Subject: Servo motor for a main axis of our robots

We build jointed industrial robots and need an AC servo motor with a holding brake and an absolute encoder, 3,000 a year. It must give 2.2 kW at 2000 rpm (10.5 N m), 37 N m for moments, and run up to 2500 rpm. Our amplifier supplies three phases at up to 200 V, 16.6 A lasting and 58 A peak. The brake supply is 90 V DC.

The pinion loads the shaft with 1,200 N radially, 31 mm ahead of the mounting face, and 400 N of thrust either way. We expect 20,000 running hours. With the power off, the brake must hold 18 N m; it also stops the axis in an emergency. The robot must know its position at switch-on without a homing run, in steps of 1 arc-minute or finer. We supply 5 V and a 3.6 V battery, and read A, B and Z as balanced pairs.

The robot has a 220 mm square face with a 200 mm register and four M12 threads on a 235 mm circle. Our pinion needs a 28 h6 shaft end, 50 long, ending 55 mm ahead of that face, with an 8 x 7 x 40 key. Behind the face we have 260 mm of length, 220 mm of width and 180 mm above the axis, plugs included. The limit on mass is 35 kg. Our cables end in MS3108B elbow plugs, 24-11 and 20-29, and leave to the left, seen from the rear.

The motor works in any attitude, at up to 40 °C, without forced air, in dust and splashes (IP54), with reducer oil at its front. Our workshop must be able to change oil seal and brake with the rotor left in the stator.

We assume a normal motor works: machining, grinding, gear cutting, winding and sheet metal in house, with suppliers for forgings, castings in any metal, extrusions, sintered parts, plastics, rubber, springs and electronics.

---

## What the pinion and the arm ask

2,200 W at 2000 rpm (209 rad/s) is 10.5 N m. The peak of 37 N m sizes shaft and keys. The pinion's load lies outside the bearings, so it sizes the front one. The brake's 18 N m must come without power. The 260 mm of length has to hold motor, brake and encoder in line.

## Short and wide

| Choice | Taken | Alternative, and why it loses |
|---|---|---|
| Active part | stator bore 120, stack 50 long | Bore 80 needs (120/80)² x 50 = 112 mm of stack. The motor grows by 62 mm, to about 293: over 260. |
| Housing | finned aluminium frame between iron ends | An iron frame adds about 4 kg to an estimated 30, and carries heat to the fins less well. |
| End castings | grey iron | In aluminium, the 80 mm bearing seat outgrows the ring by 80 x 11e-6 x 60 K = 0.05 mm when hot. |
| Brake | two friction faces, ahead of the rear bearing | One face gives half the torque, 10.4 N m. Behind the bearing, lining dust starts next to the encoder. |
| Position | optical disc | A magnetic angle chip typically errs by some 0.3°, or 18 arc-minutes. |

## Filling the air gap

At 10.5 N m the shear stress in the gap is 10.5 / (2π x 0.0596² x 0.05) = 9.4 kPa, which is reasonable without a fan. The stator has 36 slots and six poles. Each phase has six coils of twelve turns of five 0.95 mm wires: 3.54 mm² of copper, or 3.9 A/mm² at 13.9 A. The torque constant is estimated at 0.756 N m/A. That gives 10.5 N m at 13.9 A, and 43.8 N m at 58 A, which leaves some 15% for saturation. Ten turns of six wires, as much copper in each slot, would give only about 36.5 N m at 58 A. The amplifier's lasting current is set to 13.9 A, so that the extra turns don't run hotter. At 2500 rpm (262 rad/s) the coils generate 0.756 x 262 / √3 = 114 V of the amplifier's 200; the winding's own drop at 58 A is still to be worked out.

Twelve samarium-cobalt magnets lie in two rows, staggered by 5°, half a slot, so that one row opposes the other's cogging. At 2500 rpm each 60 g magnet pulls outward with 230 N. The 0.7 mm aramid band takes this at about 13 MPa. A gap of 0.8 mm remains outside it.

The stack is 0.25 mm oversize in the frame. At 100 °C the aluminium outgrows it by about 0.17 mm, and the bore's H7 can take 0.05 more; the stack's own tolerance must fit in the 0.03 left.

## Shaft and bearings

The front bearing's middle is 53.5 mm behind the load, and the rear one's another 151.5 mm. The front reaction is 1,200 x 205 / 151.5 = 1,620 N; with 400 N of thrust and the 90 N of the rear bearing's wave washer, the equivalent load is 0.56 x 1,620 + 2 x 490 = 1,890 N. For 20,000 h at 2000 rpm this needs a rating of 25 kN. A 6207, at about 26 kN, would just do. The 6307, at about 33 kN, gives some 44,000 h and leaves room for shocks. The rear 6005 carries 424 N and needs 5.7 of its some 10 kN.

The 6307 is the fixed bearing, held by a shoulder and circlip on the shaft and by a retainer in the flange. The 6005 behind floats against a wave washer, so heat can lengthen the shaft freely.

The drive end is weakest at its keyway, where 24 mm of steel is left: 18 MPa in bending and 14 MPa in shear, about 30 MPa combined. Even a notch factor of 4 makes that only 120 MPa; C45 endures some 250.

## A brake that passes through the stator

Six springs press an armature, a friction disc and a fixed plate together. Each has a rate of 20.4 N/mm and is squeezed by 6.2 mm: 760 N in all. Two faces at a mean radius of 38 mm and a friction of 0.36 hold 2 x 760 x 0.038 x 0.36 = 20.8 N m. A 90 V coil pulls the armature back by 0.3 mm.

The brake is 116 mm across, so it passes the 120 mm bore with 2 mm a side, and its front part lies within the rear end turns. Its own 48 mm bore passes over the 47 mm rear bearing, so the brake comes off with that bearing left on the shaft.

## Reading the shaft

A glass disc with 1024 lines, interpolated 32-fold, gives 32,768 steps a turn, or 0.66 arc-minute. Ten Gray tracks give the angle at switch-on. A ring magnet on the disc's hub is there for counting turns on the battery. The harness has leads for battery, 5 V and the pairs A, B and Z, but the board's turn sensor and line drivers aren't in the model yet. The disc is centred on the turning shaft to 0.005 mm before its glue cures; at the tracks' 22 mm radius that leaves up to 0.8 arc-minute of error. Refitting the hub after a brake change can add 4.5, as it has up to 0.029 mm of play: its seat needs a taper or a tighter fit.

## Oil, dust and leads

A lip seal faces the reducer. O-rings close both frame joints, and flat gaskets the cover, the box and the receptacles. A gap of 0.25 mm round the shaft guards the encoder.

The phase leads rise through a bush into the terminal box. They lie there in loops, so the receptacle can come out for soldering. The brake's leads run forward through a notch in the back of the stack. The encoder's harness unplugs inside the cover.

## Pieces and processes for 3,000 a year

| Pieces | Material | Process, and what it asks |
|---|---|---|
| Front flange, rear bracket | cast iron | sand cast: 1° draft, 2.5 mm stock on turned faces |
| Frame | aluminium 6063-T6 | extruded: one section throughout, bored and tapped |
| Encoder cover and housing, terminal box | aluminium A380 | die cast: draft, thin walls, 0.5 mm stock |
| 100 laminations | steel M400-50A | stamped: 300,000 a year justify a progressive die |
| Shaft | steel C45 | turned, seats ground |
| Rotor core, brake body | mild steel S235 | turned: both carry flux |
| Retainer, armature, brake plate | mild steel S235 | laser cut: flat outlines; brake faces ground |
| Brake hub | steel C45 | turned, hobbed: room for the cutter to run out |
| Friction disc | phenolic (bakelite) | pressed, then faced to thickness |
| Magnet cages, lens holder | PBT-GF30 | injection moulded |
| Cover and box gaskets | rubber NBR | die cut |
| Encoder hub | aluminium 6061-T6 | turned from bar |
| Brake spacers | steel 11SMnPb30 | turned from bar, faced to length |
| Brake springs | spring steel | coiled |
| Encoder and lamp boards | FR4 | etched and populated |

Bearings, seals, magnets, connectors, glass disc, lens and fasteners are bought.

## Building it, and getting back in

The wound stator drops into the heated frame. Brake and rear bearing go onto the finished rotor, and the flange with its bearing onto the front. This unit enters the stator brake first. The brake is plugged in while its rear still stands out of the frame. The bracket follows, and four screws from behind draw the brake onto its seat. Encoder, cover and box come next, and the oil seal, key and plugs last.

The seal is changed from the front. For the brake, the encoder, the brake's four screws and the bracket come off in turn. The brake then slides off over the rear bearing, and the rotor stays in the stator.

## Check against the brief

| Target | Verdict |
|---|---|
| 10.5 and 37 N m, 2500 rpm | about 10.5 N m at 13.9 A and 43.8 N m at 58 A estimated, the peak before saturation; to be tested, with the temperature rise |
| 1,200 N radial, 400 N thrust | met: 120 of some 250 MPa in the shaft, notches included; the retainer's four screws clamp the bearing with about 12 kN |
| 20,000 h | bearings met by calculation; their grease and the seal's lip to be tested |
| Brake 18 N m, emergency stops | 20.8 N m calculated; friction and wear to be tested; a stop's heat to be worked out when the buyer gives the axis's inertia |
| Position at switch-on, 1 arc-minute steps | steps met: 0.66; turn sensor and line drivers to be added to the board, then the reading at switch-on to be tested |
| Robot face, shaft end, plugs, cable side | met: 200 h7, four 13.5 holes on 235; 28 h6 x 50, ending at 55; both elbows point left |
| 260 long, 220 wide, 180 above the axis | length and height met: under 232 and 164; width open: the cast flange is 220 ± 1 at best, and must shrink to about 218 |
| 35 kg | about 30 estimated; to be weighed |
| 40 °C, no forced air | to be tested |
| Any attitude | the fixed bearing holds the rotor both ways; the seal under standing oil to be tested |
| IP54 | to be tested |
| Seal and brake changed with rotor in place | both come off, the brake's 48 mm over 47; the encoder hub's seat is open |

Weak spots that stay open:

- The air round the encoder board is estimated at 80 °C at full load in a 40 °C room. Its plugs are rated for 85 °C, too close for an estimate: they must give way to a 105 °C type.
- When 60 K warmer, the frame's 192 mm registers open by 0.13 mm round the iron spigots. Bolt friction, some 4 x 10 kN x 0.15 = 6 kN, then holds them against the rear bearing's 424 N. If heat cycles still shift the ends, dowels must be added.
- The brake has no wear adjustment, and its teeth leave 0.7° of free play. Below a friction of 0.31 it no longer holds 18 N m and the arm could sink. No robot may use the motor until its control has a check, yet to be written, that regularly loads the closed brake with 18 N m from the motor, the arm in a safe pose, and locks the axis out for a new brake if it slips.
- Behind the terminal box's opening, the gasket has a land of only about 2.2 mm. It must reach back to the box's outer face, for 4.5.

design.py (build123d, millimetres) builds the pieces and their assembly, and ends with product, the parts list, where each made piece names the folder of its shop programs. Its other words: bodies: what moves as one, the first standing still; joins: how the copies of a body hold; joints: a tree, each at 0 in the pose drawn; after: joints that move first; stops: copies that meet at the end of a range; springs: their two ends; cables: drawn only; order: each copy with the way it comes from, and how far; show: about six seconds of the product at work; stands: false if it is held, hung or bolted down; mounted: what a wall, door or bench holds; part_of: the larger machine; yearly: how many are made in a year; spec: the ratings, loads, sizes and flows of such a product; drives: what moves each axis; tolerances: datums, sizes and fits that matter, by piece. Part 1 of 3:

FILE: design.py
"""Flat-type AC servo motor for a robot axis: 2.2 kW at 2000 rpm, with holding brake and absolute encoder."""

import math
from functools import cache
from types import SimpleNamespace

from build123d import *


# Round pieces are built about z, which runs rearward along the shaft, with y up.
# A size named ..._AT is a distance behind the flange's mounting face.

# ---- shop practice
SAND_DRAFT, DIE_DRAFT = 1, 2
SAND_STOCK, DIE_STOCK = 2.5, 0.5  # left on the faces of a casting that are machined
LEAD_IN = 0.5
PITCH = {2: 0.4, 3: 0.5, 4: 0.7, 5: 0.8, 6: 1, 8: 1.25}
TAP_DRILL = {2: 1.6, 3: 2.5, 4: 3.3, 5: 4.2, 6: 5, 8: 6.8}
CLEAR = {2: 2.4, 3: 3.4, 4: 4.5, 5: 5.5, 8: 9}
DRILL_POINT = 140
SPRING_WASHER = (4.1, 7.6, 0.9)  # DIN 127 B for M4, pressed flat
TOOTHED_WASHER = {3: (3.2, 6, 0.4), 4: (4.3, 8, 0.5)}  # DIN 6798 A, pressed flat
DOWEL_PRESS, DOWEL_PLAY, REAM_STOCK, REAM_RUN_OUT = 0.02, 0.1, 0.2, 1.5
GASKET_T, GASKET_GAP = 1, 0.8  # as cut, and squeezed

# ---- front flange: square 220, pilot 200 h7, four holes for M12 on a circle of 235
FLANGE_SIDE, FLANGE_CORNER_D, FLANGE_T = 220, 270, 16
AXIS_HEIGHT = FLANGE_SIDE / 2
MOUNT_PCD, MOUNT_D, MOUNT_SPOT_D, MOUNT_SPOT_DEEP = 235, 13.5, 20, 1.5
JACK_HOLE = (77, 100)  # M6, in each corner
SEAT_R, SEAT_LUG = 106, (28, 57)  # the raised seat for the frame, and its lugs along each side
PILOT_D, PILOT_H = 200, 4
DISH_R, DISH_FLOOR = (60, 86), -1  # cast recess inside the pilot
WEB_AT, FLANGE_HUB_R, RIB_T, RIB_TOP = 8, 56, 6, 20
SEAL_OD, SEAL_W, SEAL_FACE, SEAL_FLOOR = 52, 7, -3, 4.5  # the hub's face stays 2 behind a pinion
SEAL_D = 34.9  # within the seal's 35 h11, so that the bearing passes without scoring the land
SEAL_LIP_D, CLIP_ROOM_D, CLIP_ROOM_AT = 48, 68, 7  # the bearing's circlip goes in through the seal's bore
FRONT_BOLT_AT, FRONT_BOLT_BORE = 9, 14

# ---- frame
FRAME_AT, FRAME_L = 21, 122
FRAME_HALF, FRAME_R, LUG = 108, 105, 56  # across the flats, round the corners, and half the width of a flat
GROOVE_R, PAD_HALF, SHOULDER, SHOULDER_BEVEL = 100, 31, 40, 5
FINS, FIN_PITCH, FIN_TOP, FIN_T = 9, 9, 40.5, 2.5
BOLT = (100, 47)  # M8, in one corner of each side
BOLT_THREAD, LIFT_THREAD, FOOT_THREAD, EARTH_THREAD = 21, 14, 12, 10
LIFT_HOLES = [(48, 90), (-48, 110)]  # M8: x, and distance behind the mounting face
REGISTER_D, REGISTER_L, SPIGOT_L, SPIGOT_PLAY, RING_R = 192, 8, 7, 0.02, 88
FRAME_DOWEL, FRAME_DOWEL_IN, FRAME_DOWEL_PLACE = (5, 20), 11, (47, 100)  # clocks the rear bracket
STATOR_PIN, STATOR_PIN_AT, STATOR_PIN_R = (6, 16), 104, 91.5  # in the underside; its tip clocks the stator
O_RING_BORE, O_RING_CORD, O_GROOVE_D, O_GROOVE_W, O_GROOVE_FROM = 188, 2, 188.8, 2.65, 2
FRAME_BORE_D = 187  # ahead of the stator
LEAD_HOLE_D, LEAD_HOLE_AT, EARTH = 18, 44, (-13, 55)  # under the terminal box
EARTH_SPOT_D, EARTH_SPOT_DEEP = 10, 0.3  # bare metal for the earth terminal

# ---- rear bracket
BRACKET_AT, BRACKET_L, BRACKET_HALF = FRAME_AT + FRAME_L, 39, 107
BOLT_NOTCH_R, BOLT_NOTCH_DEEP = 8.5, 7
SPARE_HOLE, SPARE_THREAD = (46, 100), 12  # M6, in the other corner of each side
RELIEF_W, RELIEF_FROM, RELIEF_DEEP = 34, 93, 1.5  # shallow step in the rear face, at the top
PRY_SLOT, PRY_W, PRY_DEEP = (92, 54), 5.6, 2  # in the joint face, at the roots of the side flats
BOSS_H, BOSS_R, BOSS_HALF, BOSS_LUG = 3, 63, 66, 40  # seat of the encoder cover
BOSS_PAD = (23, 72)  # where the seat rises behind the receptacle's pad
BOSS_AT = BRACKET_AT + BRACKET_L + BOSS_H
BRACKET_WALL, BRACKET_HUB_R = 9, 58

# ---- encoder cover
COVER_AT, COVER_L = BOSS_AT + GASKET_GAP, 45
COVER_R, COVER_HALF, COVER_LUG, COVER_WALL = 60, 63, 38, 3.5
COVER_SCREW, COVER_THREAD = (32, 56), 6.5  # M4, in one corner of each side
COVER_NOTCH, COVER_NOTCH_R, COVER_NOTCH_DEEP = (24, 49), 7, 11
COVER_BEVEL_R, COVER_BEVEL_W = 55, 34  # on the rear edge, between the notches
COVER_PAD_HALF, COVER_PAD_TOP, COVER_PAD_SLOPE, COVER_PAD_WALL = 21, 70, 3, 4.5
COVER_BAY, COVER_CORE_D, COVER_CORE_DEEP = 22, 8, 30  # hollows behind the flats and in the corners
SIGNAL_AT = 208

# ---- terminal box, built with z up from its foot and y toward the flange
BOX_AT, BOX_H, BOX_HALF, BOX_FRONT, BOX_REAR, BOX_BEVEL = 48, 52.5, 21.5, 19, 27, 12
BOX_PAD_HALF, BOX_PAD_L, BOX_PAD_BLEND, BOX_DRAFT = 23.4, 12, 3, 1
FOOT_W, FOOT_L, FOOT_T, FOOT_SCREWS, FOOT_BLEND = 64, 48, 3.5, (55, 38), 1.2
FOOT_SEAT_D = TOOTHED_WASHER[4][1] + 0.2  # flat for each washer, where the blend would run under it
BOX_WALL, BOX_REAR_WALL, BOX_BAY = 3, 4.5, 20.6
POWER_HEIGHT = 138  # of the power receptacle above the shaft
BOX_BASE = FRAME_HALF + GASKET_GAP

# ---- MIL-DTL-5015 connectors: MS3102A receptacle, MS3108B elbow plug, MS3057 clamp. z runs out from the flange's underside.
POWER = SimpleNamespace(
    flange=44.5, holes=34.9, t=3, thread=38.1, barrel=20, bore=33, rear_d=34.9, panel_hole=35.7,
    nut_d=44, nut=(8, 28), nut_knurl=(9, 19), ring=(29, 42), ring_knurl=(32, 40), tube_d=36, bend_r=24, exit=71, ribs=(38, 84, 142),
    tail=36.5, clamp_d=41, clamp_l=13, lug_r=18, saddle_w=10, sleeve_d=24, sleeve_bore=20, sleeve_l=51, screw_l=25, swing=0, turn=-36, flipped=False)
SIGNAL = SimpleNamespace(
    flange=38.1, holes=29.4, t=2.5, thread=31.75, barrel=19.5, bore=27, rear_d=28.6, panel_hole=29.4,
    nut_d=37, nut=(7, 26), nut_knurl=(8, 18), ring=(27, 37), ring_knurl=(29, 35.5), tube_d=30, bend_r=22.5, exit=60, ribs=(56, 148),
    tail=30.2, clamp_d=35, clamp_l=13, lug_r=16, saddle_w=9, sleeve_d=21, sleeve_bore=17.5, sleeve_l=52, screw_l=20, swing=-2.5, turn=70, flipped=True)
SHELL_PITCH = 25.4 / 18
SHELL_REAR_L, SHELL_CUP_L, SHELL_INSERT = 9, 6, 6
TAIL_L, SLEEVE_LIP, CLAMP_WALL, LUG_T, EAR_T, EAR_GAP = 9, 2, 2.5, 4, 6, 3

# ---- stator: 36 slots, 6 poles
STACK_AT, SHEETS, SHEET_T = 58, 100, 0.5
STACK_L = SHEETS * SHEET_T
STATOR_D, STATOR_BORE = 190, 120
STATOR_SHRINK = 0.25
SLOTS, SLOT_MOUTH, SLOT_NECK, SLOT_TOP, SLOT_FLOOR = 36, 2.5, 61, (62.5, 2.8), (78, 4.2)  # radius and half width
NOTCHES, NOTCH_W, NOTCH_R = 6, 5, 89.5  # in the back; the top one passes the brake's leads
KEY_NOTCH_W = STATOR_PIN[0] + 0.2  # only the bottom one takes the frame's pin
LINER_T, LINER_CUFF, TAPE_T = 0.3, 4, 0.5
COIL_SPAN, LINK_D = 5, 3  # slots; the sleeved links from coil to coil
END_TURNS = [(79, 87, 4.5, 12.5), (79, 87, 13, 21), (63, 78, 21.5, 27.5)]  # phases U, V, W: radii, and heights above the stack
THERMAL_SWITCH, THERMAL_ANGLE = (6.6, 13, 4), 111
THIN_LEAD_D, THICK_LEAD_D, LACING_W, LACING_T = 1.6, 2.7, 3, 0.4

# ---- shaft and rotor
SHAFT_END_D, SHAFT_END_L, SHAFT_OUT = 28, 50, 55  # 28 h6, key DIN 6885
FRONT_BEARING, FRONT_BEARING_AT, FRONT_SEAT_AT = (35, 80, 21), 12, 7  # 6307
REAR_BEARING, REAR_BEARING_AT, REAR_SEAT_END = (25, 47, 12), 168, 181  # 6005
FRONT_SHOULDER_D, COLLAR_D, COLLAR_L = 44, 50, 8
CORE_BORE, CORE_SHRINK, CORE_D, CORE_HOLES, CORE_HOLE_D, CORE_HOLE_PCD = 42, 0.05, 106, 6, 14, 76
POLES, MAGNET_T, MAGNET_W, MAGNET_L, BAND_T = 6, 5.5, 50.5, 24.9, 0.7
STAGGER = 180 / SLOTS  # between the two rows of magnets: half a slot, so that one row cancels the other's cogging
CAGE_R, CAGE_T, CAGE_PLAY, FINGER_L, FINGER_R, PEG_L = (47, 58), 2.5, 0.05, 12, 56.5, 5
PUTTY_L = 5.5  # in each end of the core's hole over the keyways
HUB_AT, HUB_BORE, SLIP = 109.5, 30, 0.03
GAP_SEAL_D, GAP_SEAL_PLAY = 24, 0.5  # where the shaft passes into the encoder's housing
STUB_D, STUB_PLAY, STUB_AT, STUB_END, STUB_THREAD = 12, 0.01, 189, 202, 10
# keys: width, height, length, depth in the shaft, shaft diameter, middle
END_KEY, CORE_KEY, HUB_KEY = (8, 7, 40, 4, SHAFT_END_D, -31), (12, 8, 40, 5, CORE_BORE, 83), (8, 7, 18, 4, HUB_BORE, HUB_AT + 10)
STUB_KEY = (4, 4, 8, 2.5, STUB_D, STUB_AT + 5.5)
KEY_DEPTH_IN_HUB, KEY_PRESS = 3.3, 0.03  # the shaft's keyways are P9
# circlips DIN 471: groove diameter, lug, back, plier hole
FRONT_CLIP, HUB_CLIP, CLIP_T, CLIP_SLOT = (33, 5.6, 3.9, 2.5), (28.6, 5, 3.5, 2), 1.5, 1.6
RETAINER_D, RETAINER_BORE, RETAINER_T, RETAINER_PCD, RETAINER_GAP, RETAINER_THREAD = 105, 70, 6.35, 93, 0.2, 12
RETAINER_PLAY, RETAINER_RECESS = 0.4, 2
RETAINER_AT = FRONT_BEARING_AT + FRONT_BEARING[2]
RETAINER_FLOOR = RETAINER_AT - RETAINER_GAP
FLANGE_HUB_AT = RETAINER_FLOOR + RETAINER_RECESS
WAVE_OD, WAVE_ID, WAVE_T, WAVE_H = 46.6, 39.2, 0.6, 2.2  # 3.9 high when free

# ---- spring-applied brake: 760 N on two faces hold 21 N m
BRAKE_D, BRAKE_AT, BRAKE_L, BRAKE_BORE = 116, 137, 27, 48  # it passes through the stator's bore, and over the rear bearing
BRAKE_PILOT_D, BRAKE_PILOT_H, BRAKE_PILOT_PLAY = 60, 3, 0.05
COIL_R, COIL_DEEP, COIL_H = (33.5, 45), 19, 17.5
BRAKE_GAP, ARMATURE_T, ARMATURE_BORE, LINING_T, LINING_D, PLATE_T, PLATE_BORE = 0.3, 6, 49, 6, 92, 4.5, 64
BRAKE_PCD, SPACER_FROM, SPACER_D, SPACER_PLAY, BRAKE_THREAD = 103, 30, 8, 0.3, 10.5
SPACER_L = BRAKE_GAP + ARMATURE_T + LINING_T
SPRINGS, SPRING_D, SPRING_WIRE, SPRING_COILS, SPRING_FREE, SPRING_POCKET_D, SPRING_POCKET = 6, 9, 1.5, 6, 22.5, 9.5, 16
BRAKE_MOUNT_PCD, BRAKE_SCREW_AT, BRAKE_SCREW_BORE = 100, 179.5, 10
HUB_L, HUB_BOSS_D, HUB_TEETH_L, HUB_MODULE, HUB_TEETH, HUB_BACKLASH = 20, 42, 9, 2, 26, 0.1
BRAKE_SOCKET, BRAKE_SOCKET_R, BRAKE_PLUG_IN, BRAKE_PLUG_OUT = (10, 8, 6), 57.5, 7, 6
COIL_SLOT_W = BRAKE_SOCKET[1] + 0.2  # open to the pole face: the coil drops in with its tails and socket

# ---- encoder: 1024 lines, interpolated to 15 bits, and ten Gray tracks, read in the parallel light of one lamp
HOUSING_D, HOUSING_T, HOUSING_RING, HOUSING_RING_H, HOUSING_RECESS_D = 112, 4, (31, 34.5), 22, 41
HOUSING_TAB = (36, 63)  # width and reach; base and tab guide the cover on and off
HOUSING_SPIGOT = BOSS_AT - (REAR_BEARING_AT + REAR_BEARING[2] + WAVE_H)
POST_PCD, POST_D, POST_H, POST_FROM, POST_THREAD = 79, 8, 25, 30, 7.5
HOUSING_SCREW_FROM, HOUSING_THREAD = 90, 10
# one dowel clocks the housing
ENCODER_DOWEL, ENCODER_DOWEL_IN, HOUSING_DOWEL_ANGLE, DOWEL_POST_D = (3, 10), 6.5, 120, 6.5
LAMP_BOARD, LAMP_BOARD_X, LAMP_SCREW, LAMP_BOSS_D, LAMP_BOSS_H = (14, 22), 21, (17, 7), 6, 6
LAMP_LEAD_Y, LAMP_LEAD_W, LAMP_PADS = -11, 7, [(25.5, -6), (25.5, -9)]
LENS_D, LENS_EDGE, LENS_BULGE, LENS_CLEAR, LENS_FOCUS, LAMP_DIE = 6, 1.5, 0.96, 5.4, 8.4, 0.7  # the die lies in the focus
HOLDER_D, HOLDER_H, HOLDER_FOOT = 9.8, 11, 2
DISC_HUB_AT, DISC_HUB_D, DISC_FLANGE_D, DISC_FLANGE_T, DISC_KEYWAY_L = 190, 26, 28, 2.5, 9
HUB_SHIM = (5, 10, 0.5)  # on the shaft's end; picked from 0.1 to 1 so that the disc runs 0.5 under the grating
DISC_AT, DISC_D, DISC_BORE, DISC_T = 205.5, 58, 16, 1.5
DISC_PLAY = 0.2  # room to centre the disc's tracks on the turning shaft, to 0.005, before its glue is cured
TRACKS_R = 22  # middle of the code tracks
COUNTER_MAGNET, COUNTER_R = (15, 10, 3), 11.5
ARRAY, GRATING = (9.9, 6, 1.8), (7, 3.9, 0.7)
BOARD_D, BOARD_BORE, BOARD_T = 88, 17, 1.6
BOARD_AT = BOSS_AT + POST_H
# JST PH sockets on the board: ways, middle of the mouth, and the way that it faces
PH_PITCH, PH_DEEP, PH_HIGH, PH_PLUG_OUT, PH_GRIP = 2, 6, 5.5, 2.3, 0.1
HARNESS_PINS = (14, 13, 5, 12, 1, 4, 11, 3, 10, 9)  # the receptacle's contact for each way of the plug
HARNESS_FOLD = 22  # where the leads turn back, above the axis
SIGNAL_SOCKET, LAMP_SOCKET = (10, (0, 39), 90), (2, (38.5, LAMP_LEAD_Y), 0)

CORNERS = (0, 90, 180, 270)
ON_BASE = (Align.CENTER, Align.CENTER, Align.MIN)
UNDER = (Align.CENTER, Align.CENTER, Align.MAX)


def lean(height, degrees):
    return height * math.tan(math.radians(degrees))


def turned(point, degrees):
    c, s = math.cos(math.radians(degrees)), math.sin(math.radians(degrees))
    return (point[0] * c - point[1] * s, point[0] * s + point[1] * c)


def ring_of(count, pcd, start=0):
    return [turned((pcd / 2, 0), start + 360 * k / count) for k in range(count)]


def square_of(width, length):
    return [(i * width / 2, j * length / 2) for i, j in ((1, 1), (-1, 1), (-1, -1), (1, -1))]


BOLTS, SPARE_HOLES, JACK_HOLES, COVER_SCREWS = ([turned(p, a) for a in CORNERS] for p in (BOLT, SPARE_HOLE, JACK_HOLE, COVER_SCREW))
COVER_COLUMNS = COVER_SCREWS + [(-x, y) for x, y in COVER_SCREWS]
MOUNT_HOLES, RETAINER_SCREWS = ring_of(4, MOUNT_PCD, 45), ring_of(4, RETAINER_PCD, 45)
SPRING_PLACES, SPACER_PLACES, BRAKE_SCREWS = ring_of(SPRINGS, BRAKE_PCD), ring_of(3, BRAKE_PCD, SPACER_FROM), ring_of(4, BRAKE_MOUNT_PCD, 45)
POSTS, HOUSING_SCREWS = ring_of(3, POST_PCD, POST_FROM), ring_of(3, POST_PCD, HOUSING_SCREW_FROM)
BOARD_DOWELS, HOUSING_DOWEL_PLACE = ring_of(2, POST_PCD), turned((POST_PCD / 2, 0), HOUSING_DOWEL_ANGLE)
LAMP_SCREWS = [(LAMP_SCREW[0], side * LAMP_SCREW[1]) for side in (1, -1)]
PRY_SLOTS = square_of(2 * PRY_SLOT[0], 2 * PRY_SLOT[1])
CORE_HOLE_PLACES = ring_of(CORE_HOLES, CORE_HOLE_PCD, 90)
# inserts 24-11 (three contacts of size 8, six of 12) and 20-29 (17 of size 16): places, pin and solder cup
POWER.pins = [([(x, 0) for x in (-9.5, 0, 9.5)], 3.6, 6.3), ([(x, y) for y in (-8.5, 8.5) for x in (-7, 0, 7)], 2.4, 3.8)]
SIGNAL.pins = [([(0, 0), *ring_of(6, 8.8, 90), *ring_of(10, 17.2, 108)], 1.6, 2)]


# ---------------------------------------------------------------- features that several pieces share
def section(*corners):
    """Half of a round body, for revolving: corners are (radius, z), or (radius, z, fillet)."""
    with BuildSketch(Plane.XZ) as half:
        with BuildLine():
            Polyline(*[c[:2] for c in corners], close=True)
        make_face()
        for r, z, radius in (c for c in corners if len(c) == 3):
            fillet(half.vertices().sort_by_distance((r, z, 0))[0], radius)
    return half.sketch


def drilled_depth(size, thread):
    return thread + 2.5 * PITCH[size]


@cache
def blind_thread(size, thread):
    """A tapped hole that goes down from z = 0: the thread, the drilled run-out and the drill's point."""
    r, deep = TAP_DRILL[size] / 2, drilled_depth(size, thread)
    with BuildPart() as hole:
        revolve(section((0, 0), (size / 2, 0), (size / 2, -thread), (r, -thread), (r, -deep), (0, -deep - lean(r, 90 - DRILL_POINT / 2))), Axis.Z)
    return hole.part


def blind_ream(size, deep):
    """A dowel's tight hole, which goes down from z = 0: reamed, and drilled a little further."""
    r, drill, end = (size - DOWEL_PRESS) / 2, (size - REAM_STOCK) / 2, deep + REAM_RUN_OUT
    with BuildPart() as hole:
        revolve(section((0, 0), (r, 0), (r, -deep), (drill, -deep), (drill, -end), (0, -end - lean(drill, 90 - DRILL_POINT / 2))), Axis.Z)
    return hole.part


def on_face(points, z, down=False):
    """Places on a face square to z; down: the face looks toward -z."""
    return [Location((x, y, z), (180 * down, 0, 0)) for x, y in points]


def slot_between(a, b, width):
    with BuildSketch() as slot:
        with Locations((Vector(a) + b) / 2):
            SlotCenterToCenter(math.dist(a, b), width, rotation=math.degrees(math.atan2(b[1] - a[1], b[0] - a[0])))
    return slot.sketch


def lugged(radius, half, lug, outer=2, inner=4):
    """A circle with four flats standing out of it: the outline of bracket and cover."""
    with BuildSketch() as outline:
        Circle(radius)
        Rectangle(2 * half, 2 * lug)
        Rectangle(2 * lug, 2 * half)
        fillet([v for v in outline.vertices() if math.hypot(v.X, v.Y) > radius + 1], outer)
        fillet([v for v in outline.vertices() if abs(math.hypot(v.X, v.Y) - radius) < 0.01 and min(abs(v.X), abs(v.Y)) > lug - 0.01], inner)
    return outline.sketch


def corner_notches(corner, radius, mirrored=False):
    """Open notches that take off all beyond a corner, on each of the four sides."""
    with BuildSketch() as notches:
        for x, y in [corner, corner[::-1]][: 1 + mirrored]:
            with PolarLocations(0, 4), Locations((x, y)):
                RectangleRounded(24, 24, radius, align=Align.MIN)
    return notches.sketch


def spigot_corners(face, way):
    """The spigot that centres a casting in the frame, with its O-ring groove; it stands toward way from face."""
    r, root, groove_end = (REGISTER_D - SPIGOT_PLAY) / 2, O_GROOVE_D / 2, O_GROOVE_FROM + O_GROOVE_W
    steps = [(r, 0), (r, O_GROOVE_FROM), (root, O_GROOVE_FROM), (root, groove_end), (r, groove_end), (r, SPIGOT_L - LEAD_IN), (r - LEAD_IN, SPIGOT_L)]
    return [(radius, face + way * z) for radius, z in steps]


# ---------------------------------------------------------------- housing
def flange_outline():
    with BuildSketch() as outline:
        Rectangle(FLANGE_SIDE, FLANGE_SIDE)
        Circle(FLANGE_CORNER_D / 2, mode=Mode.INTERSECT)
        fillet(outline.vertices(), 8)
    return outline.sketch


@cache
def flange_casting():
    """Grey iron, parted at the mounting face, with stock on all that is turned."""
    k, half = SAND_STOCK, FLANGE_SIDE / 2 - lean(FLANGE_T, SAND_DRAFT)
    front, hub_front, ring_top, hub_top = -PILOT_H - k, SEAL_FACE - k, FRAME_AT + SPIGOT_L + k, FLANGE_HUB_AT + k
    eye, room, spigot, pilot = SEAL_LIP_D / 2 - k - 0.5, FRONT_BEARING[1] / 2 - k - 0.5, REGISTER_D / 2 + k, PILOT_D / 2 + k
    with BuildPart() as casting:
        extrude(flange_outline(), FLANGE_T, taper=SAND_DRAFT)
        fillet([e for e in casting.edges().group_by(Axis.Z)[-1]], 1.5)
        extrude(flange_outline(), -k, taper=SAND_DRAFT)
        with BuildSketch(Plane.XY.offset(FLANGE_T - 2)):
            Circle(SEAT_R)
        extrude(amount=FRAME_AT + k - FLANGE_T + 2, taper=SAND_DRAFT)
        fillet(casting.edges(Select.NEW), 2)
        with BuildSketch(Plane.XY.offset(FLANGE_T - 2)) as seat:
            Circle(SEAT_R - 0.1)
            with PolarLocations(0, 4), Locations(*[(0, side * sum(SEAT_LUG) / 2) for side in (1, -1)]):
                RectangleRounded(half - 0.1, SEAT_LUG[1] - SEAT_LUG[0], 2, align=(Align.MIN, Align.CENTER))
            fillet([v for v in seat.vertices() if abs(math.hypot(v.X, v.Y) - SEAT_R) < 0.2 and 20 < min(abs(v.X), abs(v.Y)) < 60], 3)
        extrude(amount=FRAME_AT + k - FLANGE_T + 2, taper=SAND_DRAFT)
        Cylinder(RING_R + 4, 100, mode=Mode.SUBTRACT)
        revolve(section(
            (eye, 0), (eye + 0.3, hub_front), (DISH_R[0] - 2, hub_front), (DISH_R[0], DISH_FLOOR, 3), (DISH_R[1], DISH_FLOOR, 3), (DISH_R[1] + 2, front),
            (pilot, front), (pilot + 0.2, -k - 2), (pilot + 2.2, -k), (pilot + 2.2, FRAME_AT + k), (spigot + 2.2, FRAME_AT + k), (spigot + 0.2, FRAME_AT + k + 2), (spigot, ring_top),
            (RING_R + 0.8, ring_top), (RING_R, WEB_AT, 4),
            (FLANGE_HUB_R + 0.8, WEB_AT, 4), (FLANGE_HUB_R, hub_top), (room + 0.5, hub_top), (room, FRONT_BEARING_AT + k, 3),
            (eye + 0.5, FRONT_BEARING_AT + k - 4)), Axis.Z)
        with BuildSketch(Plane.XY.offset(WEB_AT - 1)):
            with PolarLocations((FLANGE_HUB_R + RING_R) / 2, 6):
                Rectangle(RING_R - FLANGE_HUB_R + 6, RIB_T + 1)
        extrude(amount=RIB_TOP - WEB_AT + 1, taper=2 * SAND_DRAFT)
        fillet([e for e in casting.edges(Select.NEW) if e.bounding_box().min.Z < RIB_TOP - 1], 2)
    return casting.part


# turned faces of the flange, as (radius, z)
FLANGE_FRONT = [(PILOT_D / 2 - LEAD_IN, -PILOT_H), (PILOT_D / 2, -PILOT_H + LEAD_IN), (PILOT_D / 2, 0)]
FLANGE_SEAL_BORE = [(SEAL_OD / 2 + LEAD_IN, SEAL_FACE), (SEAL_OD / 2, SEAL_FACE + 1.5), (SEAL_OD / 2, SEAL_FLOOR), (SEAL_LIP_D / 2, SEAL_FLOOR)]
RECESS_R = (RETAINER_D + RETAINER_PLAY) / 2
FLANGE_BEARING_BORE = [
    (RECESS_R + LEAD_IN, FLANGE_HUB_AT), (RECESS_R, FLANGE_HUB_AT - LEAD_IN), (RECESS_R, RETAINER_FLOOR),
    (FRONT_BEARING[1] / 2 + LEAD_IN, RETAINER_FLOOR), (FRONT_BEARING[1] / 2, RETAINER_FLOOR - LEAD_IN), (FRONT_BEARING[1] / 2, FRONT_BEARING_AT),
    (CLIP_ROOM_D / 2, FRONT_BEARING_AT), (CLIP_ROOM_D / 2, CLIP_ROOM_AT), (SEAL_LIP_D / 2, CLIP_ROOM_AT)]


def make_front_flange():
    far, dish, between = FLANGE_CORNER_D, sum(DISH_R) / 2, (FLANGE_HUB_R + RING_R) / 2
    with BuildPart() as flange:
        add(flange_casting())
        revolve(section((0, -20), (far, -20), (far, 0), *FLANGE_FRONT[::-1], (dish, -PILOT_H), (dish, SEAL_FACE), *FLANGE_SEAL_BORE, *FLANGE_BEARING_BORE[::-1], (between, FLANGE_HUB_AT),
                        (between, FRAME_AT + SPIGOT_L), *spigot_corners(FRAME_AT, 1)[::-1], (far, FRAME_AT), (far, 50), (0, 50)), Axis.Z, mode=Mode.SUBTRACT)
        with Locations(*on_face(MOUNT_HOLES, FLANGE_T + 1)):
            CounterBoreHole(MOUNT_D / 2, MOUNT_SPOT_D / 2, 1 + MOUNT_SPOT_DEEP, FLANGE_T + 2)
        with Locations(*on_face(JACK_HOLES, 0)):
            Hole(6 / 2)
        with Locations(*on_face(BOLTS, 0, down=True)):
            CounterBoreHole(CLEAR[8] / 2, FRONT_BOLT_BORE / 2, FRONT_BOLT_AT, FRAME_AT + 1)
        with Locations(*on_face(RETAINER_SCREWS, RETAINER_FLOOR)):
            add(blind_thread(5, RETAINER_THREAD), mode=Mode.SUBTRACT)
    return flange.part


@cache
def frame_profile():
    """The extrusion's outside: alike after half a turn, so that each side has nine fins, a short fin and a bolt shoulder."""
    bevel = FRAME_HALF - SHOULDER_BEVEL
    with BuildSketch() as profile:
        Circle(FRAME_R)
        Rectangle(2 * FRAME_HALF, 2 * LUG - 2 * FIN_T, mode=Mode.SUBTRACT)
        Rectangle(2 * SHOULDER, 2 * FRAME_HALF, mode=Mode.SUBTRACT)
        Circle(GROOVE_R)
        Rectangle(2 * PAD_HALF, 2 * FRAME_HALF)
        with GridLocations(SHOULDER + LUG, 0, 2, 1):
            Rectangle(LUG - SHOULDER, 2 * FRAME_HALF)
        with PolarLocations(0, 2):
            Polygon((0, SHOULDER), (FRAME_HALF, SHOULDER), (FRAME_HALF, LUG - SHOULDER_BEVEL), (bevel, LUG), (0, LUG), align=None)
            with Locations(*[(-FRAME_HALF, FIN_TOP - k * FIN_PITCH) for k in range(FINS)], (-bevel, LUG - FIN_T / 2)):
                RectangleRounded(30, FIN_T, 0.8, align=(Align.MIN, Align.CENTER))
        fillet([v for v in profile.vertices() if abs(math.hypot(v.X, v.Y) - FRAME_R) < 0.01 and abs(min(abs(v.X), abs(v.Y)) - LUG) < 0.01], 4)
        fillet([v for v in profile.vertices() if abs(math.hypot(v.X, v.Y) - GROOVE_R) < 0.01 and min(abs(v.X), abs(v.Y)) > 0.1], 1)
        fillet([v for v in profile.vertices() if abs(abs(v.Y) - FRAME_HALF) < 0.01], 0.5)
    return profile.sketch


# the frame's bore from its front end, as (radius, z), and the tapped holes in its top, as (x, z)
FRAME_BORE = [
    (REGISTER_D / 2 + LEAD_IN, 0), (REGISTER_D / 2, 1.2), (REGISTER_D / 2, REGISTER_L), (FRAME_BORE_D / 2, REGISTER_L), (FRAME_BORE_D / 2, STACK_AT - FRAME_AT),
    (STATOR_D / 2, STACK_AT - FRAME_AT), (STATOR_D / 2, FRAME_L - REGISTER_L - 2), (REGISTER_D / 2, FRAME_L - REGISTER_L), (REGISTER_D / 2, FRAME_L - 1.2),
    (REGISTER_D / 2 + LEAD_IN, FRAME_L)]
FRAME_TOP_THREADS = [
    (8, LIFT_THREAD, [(x, at - FRAME_AT) for x, at in LIFT_HOLES]),
    (4, FOOT_THREAD, [(x, BOX_AT + y - FRAME_AT) for x, y in square_of(*FOOT_SCREWS)]),
    (4, EARTH_THREAD, [(EARTH[0], EARTH[1] - FRAME_AT)])]
LIFT_SINK_D = 10


def make_frame():
    def on_top(x, z):
        return Location((x, FRAME_HALF, z), (-90, 0, 0))

    with BuildPart() as frame:
        extrude(frame_profile(), FRAME_L)
        revolve(section((0, 0), *FRAME_BORE, (0, FRAME_L)), Axis.Z, mode=Mode.SUBTRACT)
        with Locations(*on_face(BOLTS, FRAME_L), *on_face(BOLTS, 0, down=True)):
            add(blind_thread(8, BOLT_THREAD), mode=Mode.SUBTRACT)
        for size, thread, places in FRAME_TOP_THREADS:
            with Locations(*[on_top(*p) for p in places]):
                add(blind_thread(size, thread), mode=Mode.SUBTRACT)
        with Locations(*[on_top(*p) for p in FRAME_TOP_THREADS[0][2]]):
            Cone(0, LIFT_SINK_D / 2, LIFT_SINK_D / 2, align=UNDER, mode=Mode.SUBTRACT)
        with Locations(on_top(0, LEAD_HOLE_AT - FRAME_AT)):
            Hole(LEAD_HOLE_D / 2, 20)
        with Locations(on_top(*FRAME_TOP_THREADS[2][2][0])):
            Hole(EARTH_SPOT_D / 2, EARTH_SPOT_DEEP)
        with Locations(*on_face([FRAME_DOWEL_PLACE], FRAME_L)):
            add(blind_ream(FRAME_DOWEL[0], FRAME_DOWEL_IN), mode=Mode.SUBTRACT)
        with Locations(Location((0, -FRAME_HALF, STATOR_PIN_AT - FRAME_AT), (90, 0, 0))):
            Hole((STATOR_PIN[0] - DOWEL_PRESS) / 2, 20)
    return frame.part


BRACKET_HUB = BRAKE_AT + BRAKE_L - BRACKET_AT  # the face that carries the brake
BRACKET_TOP = BRACKET_L + BOSS_H


@cache
def bracket_outside():
    """Grey iron, parted at the joint face, with stock on all that is turned."""
    k, spigot = SAND_STOCK, REGISTER_D / 2 + SAND_STOCK
    with BuildPart() as casting:
        extrude(lugged(FRAME_R, BRACKET_HALF, LUG, 3, 5), BRACKET_L, taper=SAND_DRAFT)
        fillet(casting.edges().group_by(Axis.Z)[-1], 1.5)
        with BuildSketch(Plane.XY.offset(BRACKET_L)) as seat:
            add(lugged(BOSS_R, BOSS_HALF, BOSS_LUG, 3, 4))
            RectangleRounded(2 * BOSS_PAD[0], BOSS_PAD[1], 2.5, align=(Align.CENTER, Align.MIN))
            fillet([v for v in seat.vertices() if abs(v.Y - BOSS_HALF) < 0.01 and abs(abs(v.X) - BOSS_PAD[0]) < 0.01], 3)
        extrude(amount=BOSS_H + k, taper=2 * SAND_DRAFT)
        fillet(casting.faces().filter_by(Plane.XY).sort_by(Axis.Z)[1].inner_wires()[0].edges(), 2)
        extrude(lugged(FRAME_R, BRACKET_HALF, LUG, 3, 5), -k, taper=SAND_DRAFT)
        with BuildSketch(Plane.XY.offset(BRACKET_L + 1)):
            with Locations((0, RELIEF_FROM)):
                RectangleRounded(RELIEF_W, 30, 4, align=(Align.CENTER, Align.MIN))
        extrude(amount=-RELIEF_DEEP - 1, taper=10, mode=Mode.SUBTRACT)
        revolve(section((0, -SPIGOT_L - k), (spigot, -SPIGOT_L - k), (spigot + 0.3, -k - 2), (spigot + 2.3, -k), (0, -k)), Axis.Z)
    return casting.part


@cache
def bracket_inside():
    """The cup round the brake, and the eye for the bearing."""
    k, floor, eye = SAND_STOCK, BRACKET_L - BRACKET_WALL, REAR_BEARING[1] / 2 - SAND_STOCK - 1
    with BuildPart() as room:
        revolve(section((0, -SPIGOT_L - k), (RING_R + 1, -SPIGOT_L - k), (RING_R - 0.2, floor, 5), (BRACKET_HUB_R + 1, floor, 4), (BRACKET_HUB_R, BRACKET_HUB - k),
                        (eye + 0.8, BRACKET_HUB - k), (eye, BRACKET_TOP + k), (0, BRACKET_TOP + k)), Axis.Z)
    return room.part


PILOT_FLOOR = BRACKET_HUB + BRAKE_PILOT_H + 0.3
BRACKET_BORE = [
    (BRAKE_PILOT_D / 2 + LEAD_IN, BRACKET_HUB), (BRAKE_PILOT_D / 2, BRACKET_HUB + LEAD_IN), (BRAKE_PILOT_D / 2, PILOT_FLOOR),
    (REAR_BEARING[1] / 2 + LEAD_IN, PILOT_FLOOR), (REAR_BEARING[1] / 2, PILOT_FLOOR + LEAD_IN), (REAR_BEARING[1] / 2, BRACKET_TOP - LEAD_IN), (REAR_BEARING[1] / 2 + LEAD_IN, BRACKET_TOP)]
DOWEL_ROOM = FRAME_DOWEL[1] - FRAME_DOWEL_IN + 1.5
BOLT_SEAT = BRACKET_L - BOLT_NOTCH_DEEP


def make_rear_bracket():
    far, between = FLANGE_CORNER_D, (BRACKET_HUB_R + RING_R) / 2
    with BuildPart() as bracket:
        add(bracket_outside())
        add(bracket_inside(), mode=Mode.SUBTRACT)
        revolve(section((0, -20), (far, -20), (far, 0), *spigot_corners(0, -1), (between, -SPIGOT_L), (between, BRACKET_HUB), *BRACKET_BORE,
                        (far, BRACKET_TOP), (far, 60), (0, 60)), Axis.Z, mode=Mode.SUBTRACT)
        extrude(Pos(0, 0, BOLT_SEAT) * corner_notches([v - BOLT_NOTCH_R for v in BOLT], BOLT_NOTCH_R), BOLT_NOTCH_DEEP, mode=Mode.SUBTRACT)
        with Locations(*on_face(BOLTS, 0)):
            Hole(CLEAR[8] / 2)
        with Locations(*on_face(SPARE_HOLES, BRACKET_L)):
            add(blind_thread(6, SPARE_THREAD), mode=Mode.SUBTRACT)
        with Locations(*on_face(COVER_SCREWS, BRACKET_TOP)):
            add(blind_thread(4, COVER_THREAD), mode=Mode.SUBTRACT)
        with Locations(*on_face(HOUSING_SCREWS, BRACKET_TOP)):
            add(blind_thread(4, HOUSING_THREAD), mode=Mode.SUBTRACT)
        with Locations(*on_face(BRAKE_SCREWS, BRACKET_TOP)):
            CounterBoreHole(CLEAR[5] / 2, BRAKE_SCREW_BORE / 2, BOSS_AT - BRAKE_SCREW_AT, BRACKET_TOP)
        with Locations(*on_face([HOUSING_DOWEL_PLACE], BRACKET_TOP)):
            add(blind_ream(ENCODER_DOWEL[0], ENCODER_DOWEL_IN), mode=Mode.SUBTRACT)
        with Locations(FRAME_DOWEL_PLACE):
            Hole((FRAME_DOWEL[0] + DOWEL_PLAY) / 2, DOWEL_ROOM)
        with BuildSketch():
            for x, y in PRY_SLOTS:
                add(slot_between((x, y), (x, 1.5 * y), PRY_W))
        extrude(amount=PRY_DEEP, mode=Mode.SUBTRACT)
    return bracket.part


def cover_outline():
    return lugged(COVER_R, COVER_HALF, COVER_LUG, 3.5, 3)


def cover_hollow():
    return lugged(COVER_R - COVER_WALL, COVER_HALF - COVER_WALL, COVER_BAY, 3, 3)


@cache
def cover_outside():
    """The die casting's skin, with stock on the rim and on the receptacle's pad."""
    top = COVER_PAD_TOP + DIE_STOCK + lean(COVER_L, 1)
    with BuildPart() as skin:
        extrude(Pos(0, 0, -DIE_STOCK) * cover_outline(), COVER_L + DIE_STOCK, taper=DIE_DRAFT)
        fillet(skin.edges().group_by(Axis.Z)[-1], 1.2)
        extrude(Pos(0, 0, COVER_L + 1) * corner_notches(COVER_NOTCH, COVER_NOTCH_R, mirrored=True), -COVER_NOTCH_DEEP - 1, taper=DIE_DRAFT, mode=Mode.SUBTRACT)
        for corner in CORNERS:
            with BuildSketch(Plane.XZ.rotated((0, 0, corner + 45))):
                Polygon((COVER_BEVEL_R - 1, COVER_L + 1), (COVER_HALF, COVER_L + COVER_BEVEL_R - COVER_HALF), (COVER_HALF, COVER_L + 1), align=None)
            extrude(amount=COVER_BEVEL_W / 2, both=True, mode=Mode.SUBTRACT)
        with BuildPart() as pad:
            with BuildSketch(Plane.XY.offset(-DIE_STOCK)):
                with Locations((0, top)):
                    RectangleRounded(2 * COVER_PAD_HALF + 1, 16, 2, align=(Align.CENTER, Align.MAX))
            extrude(amount=COVER_L + DIE_STOCK, taper=1)
            foot = COVER_HALF - 3
            split(bisect_by=Plane((0, foot, COVER_L), z_dir=(0, COVER_PAD_SLOPE, COVER_PAD_TOP - foot)), keep=Keep.BOTTOM)
    return skin.part


@cache
def cover_inside():
    deep = COVER_L - COVER_WALL + DIE_STOCK
    with BuildPart() as room:
        extrude(Pos(0, 0, -DIE_STOCK) * cover_hollow(), deep, taper=DIE_DRAFT)
        fillet(room.edges().group_by(Axis.Z)[-1], 1)
        with BuildSketch(Plane.XY.offset(-DIE_STOCK)):
            with Locations((0, COVER_PAD_TOP - COVER_PAD_WALL)):
                RectangleRounded(2 * COVER_PAD_HALF - 5, 20, 1.5, align=(Align.CENTER, Align.MAX))
        extrude(amount=deep - 1.5, taper=1.2)
        with Locations(*on_face(COVER_COLUMNS, -DIE_STOCK)):
            Cone(COVER_CORE_D / 2, COVER_CORE_D / 2 - lean(COVER_CORE_DEEP, DIE_DRAFT), COVER_CORE_DEEP, align=ON_BASE)
    return room.part


COVER_SOCKET = Location((0, COVER_PAD_TOP, SIGNAL_AT - COVER_AT), (-90, 0, 0))


def make_encoder_cover():
    with BuildPart() as cover:
        add(cover_outside())
        add(cover_inside(), mode=Mode.SUBTRACT)
        split(bisect_by=Plane.XY)
        split(bisect_by=Plane(COVER_SOCKET), keep=Keep.BOTTOM)
        with Locations(*on_face(COVER_SCREWS, 0)):
            Hole(CLEAR[4] / 2)
        with Locations(COVER_SOCKET):
            Hole(SIGNAL.panel_hole / 2, 12)
            with Locations(*square_of(SIGNAL.holes, SIGNAL.holes)):
                Hole(3 / 2, 8)
    return cover.part


def box_slope(inset):
    """The bevel on the box's upper front edge."""
    return Plane((0, BOX_FRONT - 1 - BOX_BEVEL, BOX_H), z_dir=(0, 1, 1)).offset(-inset)


@cache
def box_outside():
    """The die casting's skin, with stock under the foot and on the receptacle's face."""
    rear, spread = BOX_REAR + DIE_STOCK + lean(BOX_H, BOX_DRAFT), lean(FOOT_T + DIE_STOCK, BOX_DRAFT)
    with BuildPart() as body:
        with BuildSketch(Plane.XY.offset(-DIE_STOCK)) as plan:
            RectangleRounded(2 * (BOX_HALF + spread), 2 * (BOX_FRONT + spread), 3.5)
            Rectangle(2 * (BOX_HALF + spread), BOX_REAR - 4, align=(Align.CENTER, Align.MAX))
            with Locations((0, -rear)):
                RectangleRounded(2 * BOX_PAD_HALF, rear - BOX_REAR + BOX_PAD_L, 3.5, align=(Align.CENTER, Align.MIN))
            fillet([v for v in plan.vertices() if abs(abs(v.X) - BOX_HALF - spread) < 0.01 and v.Y < BOX_PAD_L - BOX_REAR], BOX_PAD_BLEND)
        extrude(amount=BOX_H + DIE_STOCK, taper=BOX_DRAFT)
        split(bisect_by=box_slope(0), keep=Keep.BOTTOM)
        fillet([e for e in body.edges() if e.bounding_box().min.Z > BOX_H / 2], 1.6)
    with BuildPart() as skin:
        with BuildSketch(Plane.XY.offset(-DIE_STOCK)):
            RectangleRounded(FOOT_W, FOOT_L, 4.5)
        extrude(amount=FOOT_T + DIE_STOCK, taper=DIE_DRAFT)
        add(body.part)
        fillet([e for e in skin.edges(Select.NEW) if e.bounding_box().min.Z > FOOT_T - 0.01], FOOT_BLEND)
        with Locations(*on_face(square_of(*FOOT_SCREWS), FOOT_T)):
            Cone(FOOT_SEAT_D / 2, FOOT_SEAT_D / 2 + lean(FOOT_BLEND, DIE_DRAFT), FOOT_BLEND, align=ON_BASE, mode=Mode.SUBTRACT)
    return skin.part


def box_hollow():
    with BuildSketch() as hollow:
        RectangleRounded(2 * (BOX_HALF - BOX_WALL), 2 * (BOX_FRONT - BOX_WALL) + 2, 2.5)
        with Locations((0, BOX_REAR_WALL - BOX_REAR)):
            RectangleRounded(2 * BOX_BAY, 6.5, 1.5, align=(Align.CENTER, Align.MIN))
    return hollow.sketch


@cache
def box_inside():
    with BuildPart() as room:
        extrude(Pos(0, 0, -DIE_STOCK) * box_hollow(), BOX_H - BOX_WALL + DIE_STOCK, taper=1.4)
        split(bisect_by=box_slope(BOX_WALL), keep=Keep.BOTTOM)
    return room.part


BOX_SOCKET = Location((0, -BOX_REAR, POWER_HEIGHT - BOX_BASE), (90, 0, 0))


def make_terminal_box():
    with BuildPart() as box:
        add(box_outside())
        add(box_inside(), mode=Mode.SUBTRACT)
        split(bisect_by=Plane.XY)
        split(bisect_by=Plane(BOX_SOCKET), keep=Keep.BOTTOM)
        with Locations(*square_of(*FOOT_SCREWS)):
            Hole(CLEAR[4] / 2, FOOT_T + 1)
        with Locations(BOX_SOCKET):
            Hole(POWER.panel_hole / 2, BOX_REAR_WALL + 2)
            with Locations(*square_of(POWER.holes, POWER.holes)):
                Hole(3 / 2, BOX_REAR_WALL + 3)
    return box.part


# ---------------------------------------------------------------- gaskets
def make_cover_gasket():
    with BuildPart() as gasket:
        with BuildSketch():
            add(cover_outline())
            with Locations((0, COVER_PAD_TOP)):
                RectangleRounded(2 * COVER_PAD_HALF, 10, 2, align=(Align.CENTER, Align.MAX))
            Circle(HOUSING_D / 2 + 0.4, mode=Mode.SUBTRACT)
            RectangleRounded(HOUSING_TAB[0] + 0.8, HOUSING_TAB[1] + 0.4, 3, align=(Align.CENTER, Align.MIN), mode=Mode.SUBTRACT)
            with Locations(*COVER_SCREWS):
                Circle(CLEAR[4] / 2, mode=Mode.SUBTRACT)
        extrude(amount=GASKET_T)
    return gasket.part


def make_box_gasket():
    with BuildPart() as gasket:
        with BuildSketch():
            RectangleRounded(FOOT_W + 1.5, FOOT_L + 1.5, 4.5)
            with Locations((0, -2)):
                RectangleRounded(2 * (BOX_HALF - BOX_WALL), 2 * BOX_FRONT - 2, 2.5, mode=Mode.SUBTRACT)
            with Locations(*square_of(*FOOT_SCREWS)):
                Circle(4.3 / 2, mode=Mode.SUBTRACT)
        extrude(amount=GASKET_T)
    return gasket.part


def shell_flange(shell):
    with BuildSketch() as flange:
        RectangleRounded(shell.flange, shell.flange, 4)
        with Locations(*square_of(shell.holes, shell.holes)):
            Circle(CLEAR[3] / 2, mode=Mode.SUBTRACT)
    return flange.sketch


def receptacle_gasket(shell):
    with BuildPart() as gasket:
        extrude(shell_flange(shell), GASKET_T)
        Hole(shell.panel_hole / 2)
    return gasket.part


# ---------------------------------------------------------------- connectors
def contacts(shell):
    return [p for places, _, _ in shell.pins for p in places]


def receptacle(shell):
    with BuildPart() as body:
        extrude(shell_flange(shell), shell.t)
        Cylinder(shell.thread / 2, shell.barrel, align=ON_BASE)
        Cylinder(shell.rear_d / 2, SHELL_REAR_L, align=UNDER)
        with Locations((0, 0, SHELL_INSERT)):
            Cylinder(shell.bore / 2, shell.barrel, align=ON_BASE, mode=Mode.SUBTRACT)
            with Locations((0, shell.bore / 2)):
                Box(2, 2, shell.barrel - SHELL_INSERT, align=ON_BASE)  # the polarising key
        for places, pin_d, cup_d in shell.pins:
            with Locations(*on_face(places, SHELL_INSERT)):
                Cylinder(pin_d / 2, 10, align=ON_BASE)
            with Locations(*on_face(places, -SHELL_REAR_L)):
                Cylinder(cup_d / 2, SHELL_CUP_L, align=UNDER)
    return body.part


def knurl(d, teeth):
    with BuildSketch() as star:
        Polygon(*[turned((d / 2 - 0.5 * (k % 2), 0), 180 * k / teeth) for k in range(2 * teeth)], align=None)
    return star.sketch


def plug_exit(shell):
    """The end of the elbow: z points along the cable."""
    return Location((shell.bend_r + 1.5 + TAIL_L, 0, shell.exit), (0, 90, 0))


PLUG_CUPS = 30  # where the cores are soldered

def elbow_plug(shell):
    r, tube, (a, b), (c, d), start = shell.nut_d / 2 - 0.5, shell.tube_d / 2, shell.nut, shell.ring, shell.exit - shell.bend_r
    barrel, way = shell.bore / 2 - 0.15, shell.sleeve_d / 2 + 1
    with BuildPart() as plug:
        # barrel with its insert, assembly ring and coupling nut; the nut turns on the barrel, but is drawn as one with it
        revolve(section(
            (0, SHELL_INSERT), (barrel, SHELL_INSERT), (barrel, shell.barrel + 0.5), (shell.thread / 2, shell.barrel + 0.5), (shell.thread / 2, a), (r - 0.8, a), (r - 0.1, a + 0.7),
            (r - 0.1, b - 0.7), (r - 0.8, b), (r - 2.5, b), (r - 2.5, c), (r - 0.8, c), (r - 0.1, c + 0.7), (r - 0.1, d - 1), (r - 1, d), (tube + 1, d), (tube + 1, d - 1), (tube, d - 1),
            (tube, start), (way, start), (way, PLUG_CUPS), (0, PLUG_CUPS)), Axis.Z)
        for low, high in (shell.nut_knurl, shell.ring_knurl):
            with BuildSketch(Plane.XY.offset(low)):
                add(knurl(shell.nut_d, 2 * shell.nut_d))
                Circle(r - 1, mode=Mode.SUBTRACT)
            extrude(amount=high - low)
        with Locations((0, 0, b - 2.5)), PolarLocations(r, 3, -45), GridLocations(0, 7, 1, 2):
            Box(2.6, 5.5, 2.2, mode=Mode.SUBTRACT)  # slots for the lock wire
        with Locations(Location((0, 0, SHELL_INSERT), (0, 0, -shell.swing))):
            for places, pin_d, _ in shell.pins:
                with Locations(*places):
                    Cylinder(pin_d / 2, 11, align=ON_BASE, mode=Mode.SUBTRACT)
            with Locations((0, shell.bore / 2)):
                Box(2.4, 2.4, shell.barrel - SHELL_INSERT + 0.2, align=ON_BASE, mode=Mode.SUBTRACT)
        # the split elbow, whose ribs run on into the ring
        with BuildSketch(Plane.XY.offset(start)) as wall:
            Circle(tube)
            with Locations(*[turned((tube - 0.6, 0), side * angle) for angle in shell.ribs for side in (1, -1)]):
                Circle(1.5)
            with Locations((-tube, 0)):
                Rectangle(0.8, 0.4, mode=Mode.SUBTRACT)
            Circle(way, mode=Mode.SUBTRACT)
        revolve(axis=Axis((shell.bend_r, 0, start), (0, 1, 0)), revolution_arc=90)
        extrude(wall.sketch, d - 1 - start)
        with Locations(plug_exit(shell)):
            with Locations((0, 0, -TAIL_L)):
                Cylinder(tube + 1.2, 1.5, align=UNDER)
            Cylinder(shell.tail / 2, TAIL_L, align=UNDER)
            Cylinder(way, TAIL_L + 1.5, align=UNDER, mode=Mode.SUBTRACT)
    return plug.part


def clamp_sizes(shell):
    """From the end of the elbow: the clamp nut's two faces, and the saddles' screws."""
    front = SLEEVE_LIP + CLAMP_WALL
    return front - shell.clamp_l, front, front + 0.8 + shell.saddle_w / 2


def cable_clamp(shell):
    (back, front, screw), r, hole = clamp_sizes(shell), shell.clamp_d / 2, shell.sleeve_d / 2 + 0.5
    with BuildPart() as clamp:
        revolve(section((shell.tail / 2, back), (r - 0.6, back), (r, back + 0.6), (r, front - 1), (r - 1, front), (hole, front), (hole, SLEEVE_LIP), (shell.tail / 2, SLEEVE_LIP)), Axis.Z)
        with Locations((0, 0, back + 0.6)), PolarLocations(r, 6, 30):
            Box(1.6, 3, shell.clamp_l - 1.6, align=ON_BASE)  # grip ribs
        with BuildSketch(Plane.YZ):
            with Locations(*[(side * shell.lug_r, screw) for side in (1, -1)]):
                Circle(4)
                Rectangle(8, screw - SLEEVE_LIP, align=(Align.CENTER, Align.MAX))
                Circle(CLEAR[4] / 2, mode=Mode.SUBTRACT)
            with Locations(*[(side * (shell.lug_r + 2), front + 1.3) for side in (1, -1)]):
                Circle(1.2 / 2, mode=Mode.SUBTRACT)  # for the lock wire
        extrude(amount=LUG_T / 2, both=True)
    return clamp.part


SLEEVE_PINCH = 0.3


def clamp_saddle(shell):
    """One ear passes a screw and the other is tapped, so that two saddles make a pair."""
    inner = shell.sleeve_d / 2 - SLEEVE_PINCH
    with BuildPart() as saddle:
        Cylinder(inner + 3, shell.saddle_w)
        with BuildSketch(Plane.YZ.offset(EAR_GAP)):
            SlotCenterToCenter(2 * shell.lug_r, shell.saddle_w - 0.4)
        extrude(amount=EAR_T)
        split(bisect_by=Plane.YZ.offset(EAR_GAP))
        Hole(inner)
        with Locations(Location((EAR_GAP + EAR_T, shell.lug_r, 0), (0, 90, 0))):
            Hole(CLEAR[4] / 2)
            Cylinder(4.1, 10, align=ON_BASE, mode=Mode.SUBTRACT)
        with Locations(Location((EAR_GAP, -shell.lug_r, 0), (0, 90, 0))):
            Hole(4 / 2)
    return saddle.part


def cable_sleeve(shell):
    r, bore = shell.sleeve_d / 2, shell.sleeve_bore / 2
    with BuildPart() as sleeve:
        revolve(section((bore, 0), (shell.tail / 2 - 1, 0), (shell.tail / 2 - 1, SLEEVE_LIP), (r, SLEEVE_LIP), (r, shell.sleeve_l, 0.6), (bore, shell.sleeve_l, 0.6)), Axis.Z)
    return sleeve.part


def make_inner_sleeve():
    """The next smaller bushing, telescoped into the power cable's sleeve."""
    with BuildPart() as sleeve:
        Cylinder(POWER.sleeve_bore / 2 + 0.1, POWER.sleeve_l + 1.5, align=ON_BASE)
        Hole(POWER.sleeve_bore / 2 - 2)
    return sleeve.part


# ---------------------------------------------------------------- screws
def cap_screw(size, length):
    """ISO 4762; the M8's head is knurled."""
    head, key = {4: (7, 3), 5: (8.5, 4), 8: (13, 6)}[size]
    tip = 0.6 * PITCH[size]
    with BuildPart() as screw:
        revolve(section((0, -length), (size / 2 - tip, -length), (size / 2, tip - length), (size / 2, 0), (head / 2, 0), (head / 2, 0.9 * size),
                        (head / 2 - 0.1 * size, size), (0, size)), Axis.Z)
        with BuildSketch(Plane.XY.offset(size)):
            RegularPolygon(key / 2, 6, major_radius=False)
        extrude(amount=-0.55 * size, mode=Mode.SUBTRACT)
        if size == 8:
            with Locations((0, 0, 1)), PolarLocations(head / 2, 40):
                Box(0.4, 0.45, size, align=ON_BASE, mode=Mode.SUBTRACT)
    return screw.part


def pan_screw(size, length):
    """ISO 7045, cross recess."""
    head, high = {2: (4, 1.6), 3: (5.6, 2.4), 4: (8, 3.1)}[size]
    tip = 0.6 * PITCH[size]
    with BuildPart() as screw:
        revolve(section((0, -length), (size / 2 - tip, -length), (size / 2, tip - length), (size / 2, 0), (head / 2, 0), (head / 2, high, 0.55 * high), (0, high)), Axis.Z)
        with Locations((0, 0, high)), PolarLocations(0, 2, 0, 180):
            Box(0.55 * head, 0.22 * size, 0.6 * high, align=UNDER, mode=Mode.SUBTRACT)
    return screw.part


def saddle_screw(length):
    """ISO 1207 M4, slotted."""
    r, head, high, tip = 4 / 2, 7, 2.6, 0.6 * PITCH[4]
    with BuildPart() as screw:
        revolve(section((0, -length), (r - tip, -length), (r, tip - length), (r, 0), (head / 2, 0), (head / 2, high, 1), (0, high)), Axis.Z)
        with Locations((0, 0, high)):
            Box(head, 1.2, 1.2, align=UNDER, mode=Mode.SUBTRACT)
    return screw.part


def toothed_washer(size):
    """Its teeth cut through the paint, and so bond the box, the cover and the connectors to the earthed frame."""
    bore, outside, thick = TOOTHED_WASHER[size]
    with BuildPart() as washer:
        add(ring(bore, outside, thick))
        with PolarLocations(outside / 2, 3 * size):
            Box((outside - bore) / 2, 0.3, thick, align=ON_BASE, mode=Mode.SUBTRACT)
    return washer.part


def dowel(size, length):
    """ISO 2338."""
    with BuildPart() as pin:
        Cylinder(size / 2, length, align=ON_BASE)
        chamfer(pin.edges().filter_by(GeomType.CIRCLE), 0.1 * size)
    return pin.part


# ---------------------------------------------------------------- stator
SLOT_ANGLES = [360 * (k + 0.5) / SLOTS for k in range(SLOTS)]


def both_sides(corners):
    return [(x, -y) for x, y in corners] + list(corners)[::-1]


def slot_room(inset):
    """What a slot leaves inside a lining of that thickness."""
    (top, narrow), (floor, wide) = SLOT_TOP, SLOT_FLOOR
    return both_sides([(top + inset, narrow - inset), (floor - 1 - inset, wide - 0.1 - inset), (floor - inset, wide - 1.2 - inset)])


SLOT_OUTLINE = [(STATOR_BORE / 2 - 1, -SLOT_MOUTH / 2), (SLOT_NECK, -SLOT_MOUTH / 2), *slot_room(0), (SLOT_NECK, SLOT_MOUTH / 2), (STATOR_BORE / 2 - 1, SLOT_MOUTH / 2)]
BACK_NOTCHES = [(270 + 360 * k / NOTCHES, NOTCH_W if k else KEY_NOTCH_W) for k in range(NOTCHES)]


def make_stator_lamination():
    with BuildPart() as lamination:
        with BuildSketch():
            Circle((STATOR_D + STATOR_SHRINK) / 2)
            Circle(STATOR_BORE / 2, mode=Mode.SUBTRACT)
            with PolarLocations(0, SLOTS, SLOT_ANGLES[0]):
                Polygon(*SLOT_OUTLINE, align=None, mode=Mode.SUBTRACT)
            for angle, width in BACK_NOTCHES:
                with PolarLocations(NOTCH_R, 1, angle):
                    RectangleRounded(10, width, 1, align=(Align.MIN, Align.CENTER), mode=Mode.SUBTRACT)
        extrude(amount=SHEET_T)
    return lamination.part


def make_slot_insulation():
    """The 36 liners, each shut by its wedge, are drawn as one set on their end collar"""
    with BuildPart() as liners:
        with BuildSketch(Plane.XY.offset(-LINER_CUFF)):
            with PolarLocations(0, SLOTS, SLOT_ANGLES[0]):
                Polygon(*slot_room(0), align=None)
        extrude(amount=STACK_L + 2 * LINER_CUFF)
        with BuildSketch():
            Circle(SLOT_FLOOR[0] + 3)
            Circle(SLOT_NECK, mode=Mode.SUBTRACT)
        extrude(amount=-0.8)
        with BuildSketch(Plane.XY.offset(-LINER_CUFF)):
            with PolarLocations(0, SLOTS, SLOT_ANGLES[0]):
                Polygon(*slot_room(LINER_T), align=None)
        extrude(amount=STACK_L + 2 * LINER_CUFF, mode=Mode.SUBTRACT)
    return liners.part


COIL_ANGLE = 360 * COIL_SPAN / SLOTS
COIL_STARTS = [90 - COIL_ANGLE / 2 + phase * 240 / POLES for phase in (-1, 0, 1)]
TIER_MIDDLES = [((inner + outer) / 2, -(low + high) / 2) for inner, outer, low, high in END_TURNS]  # at the front
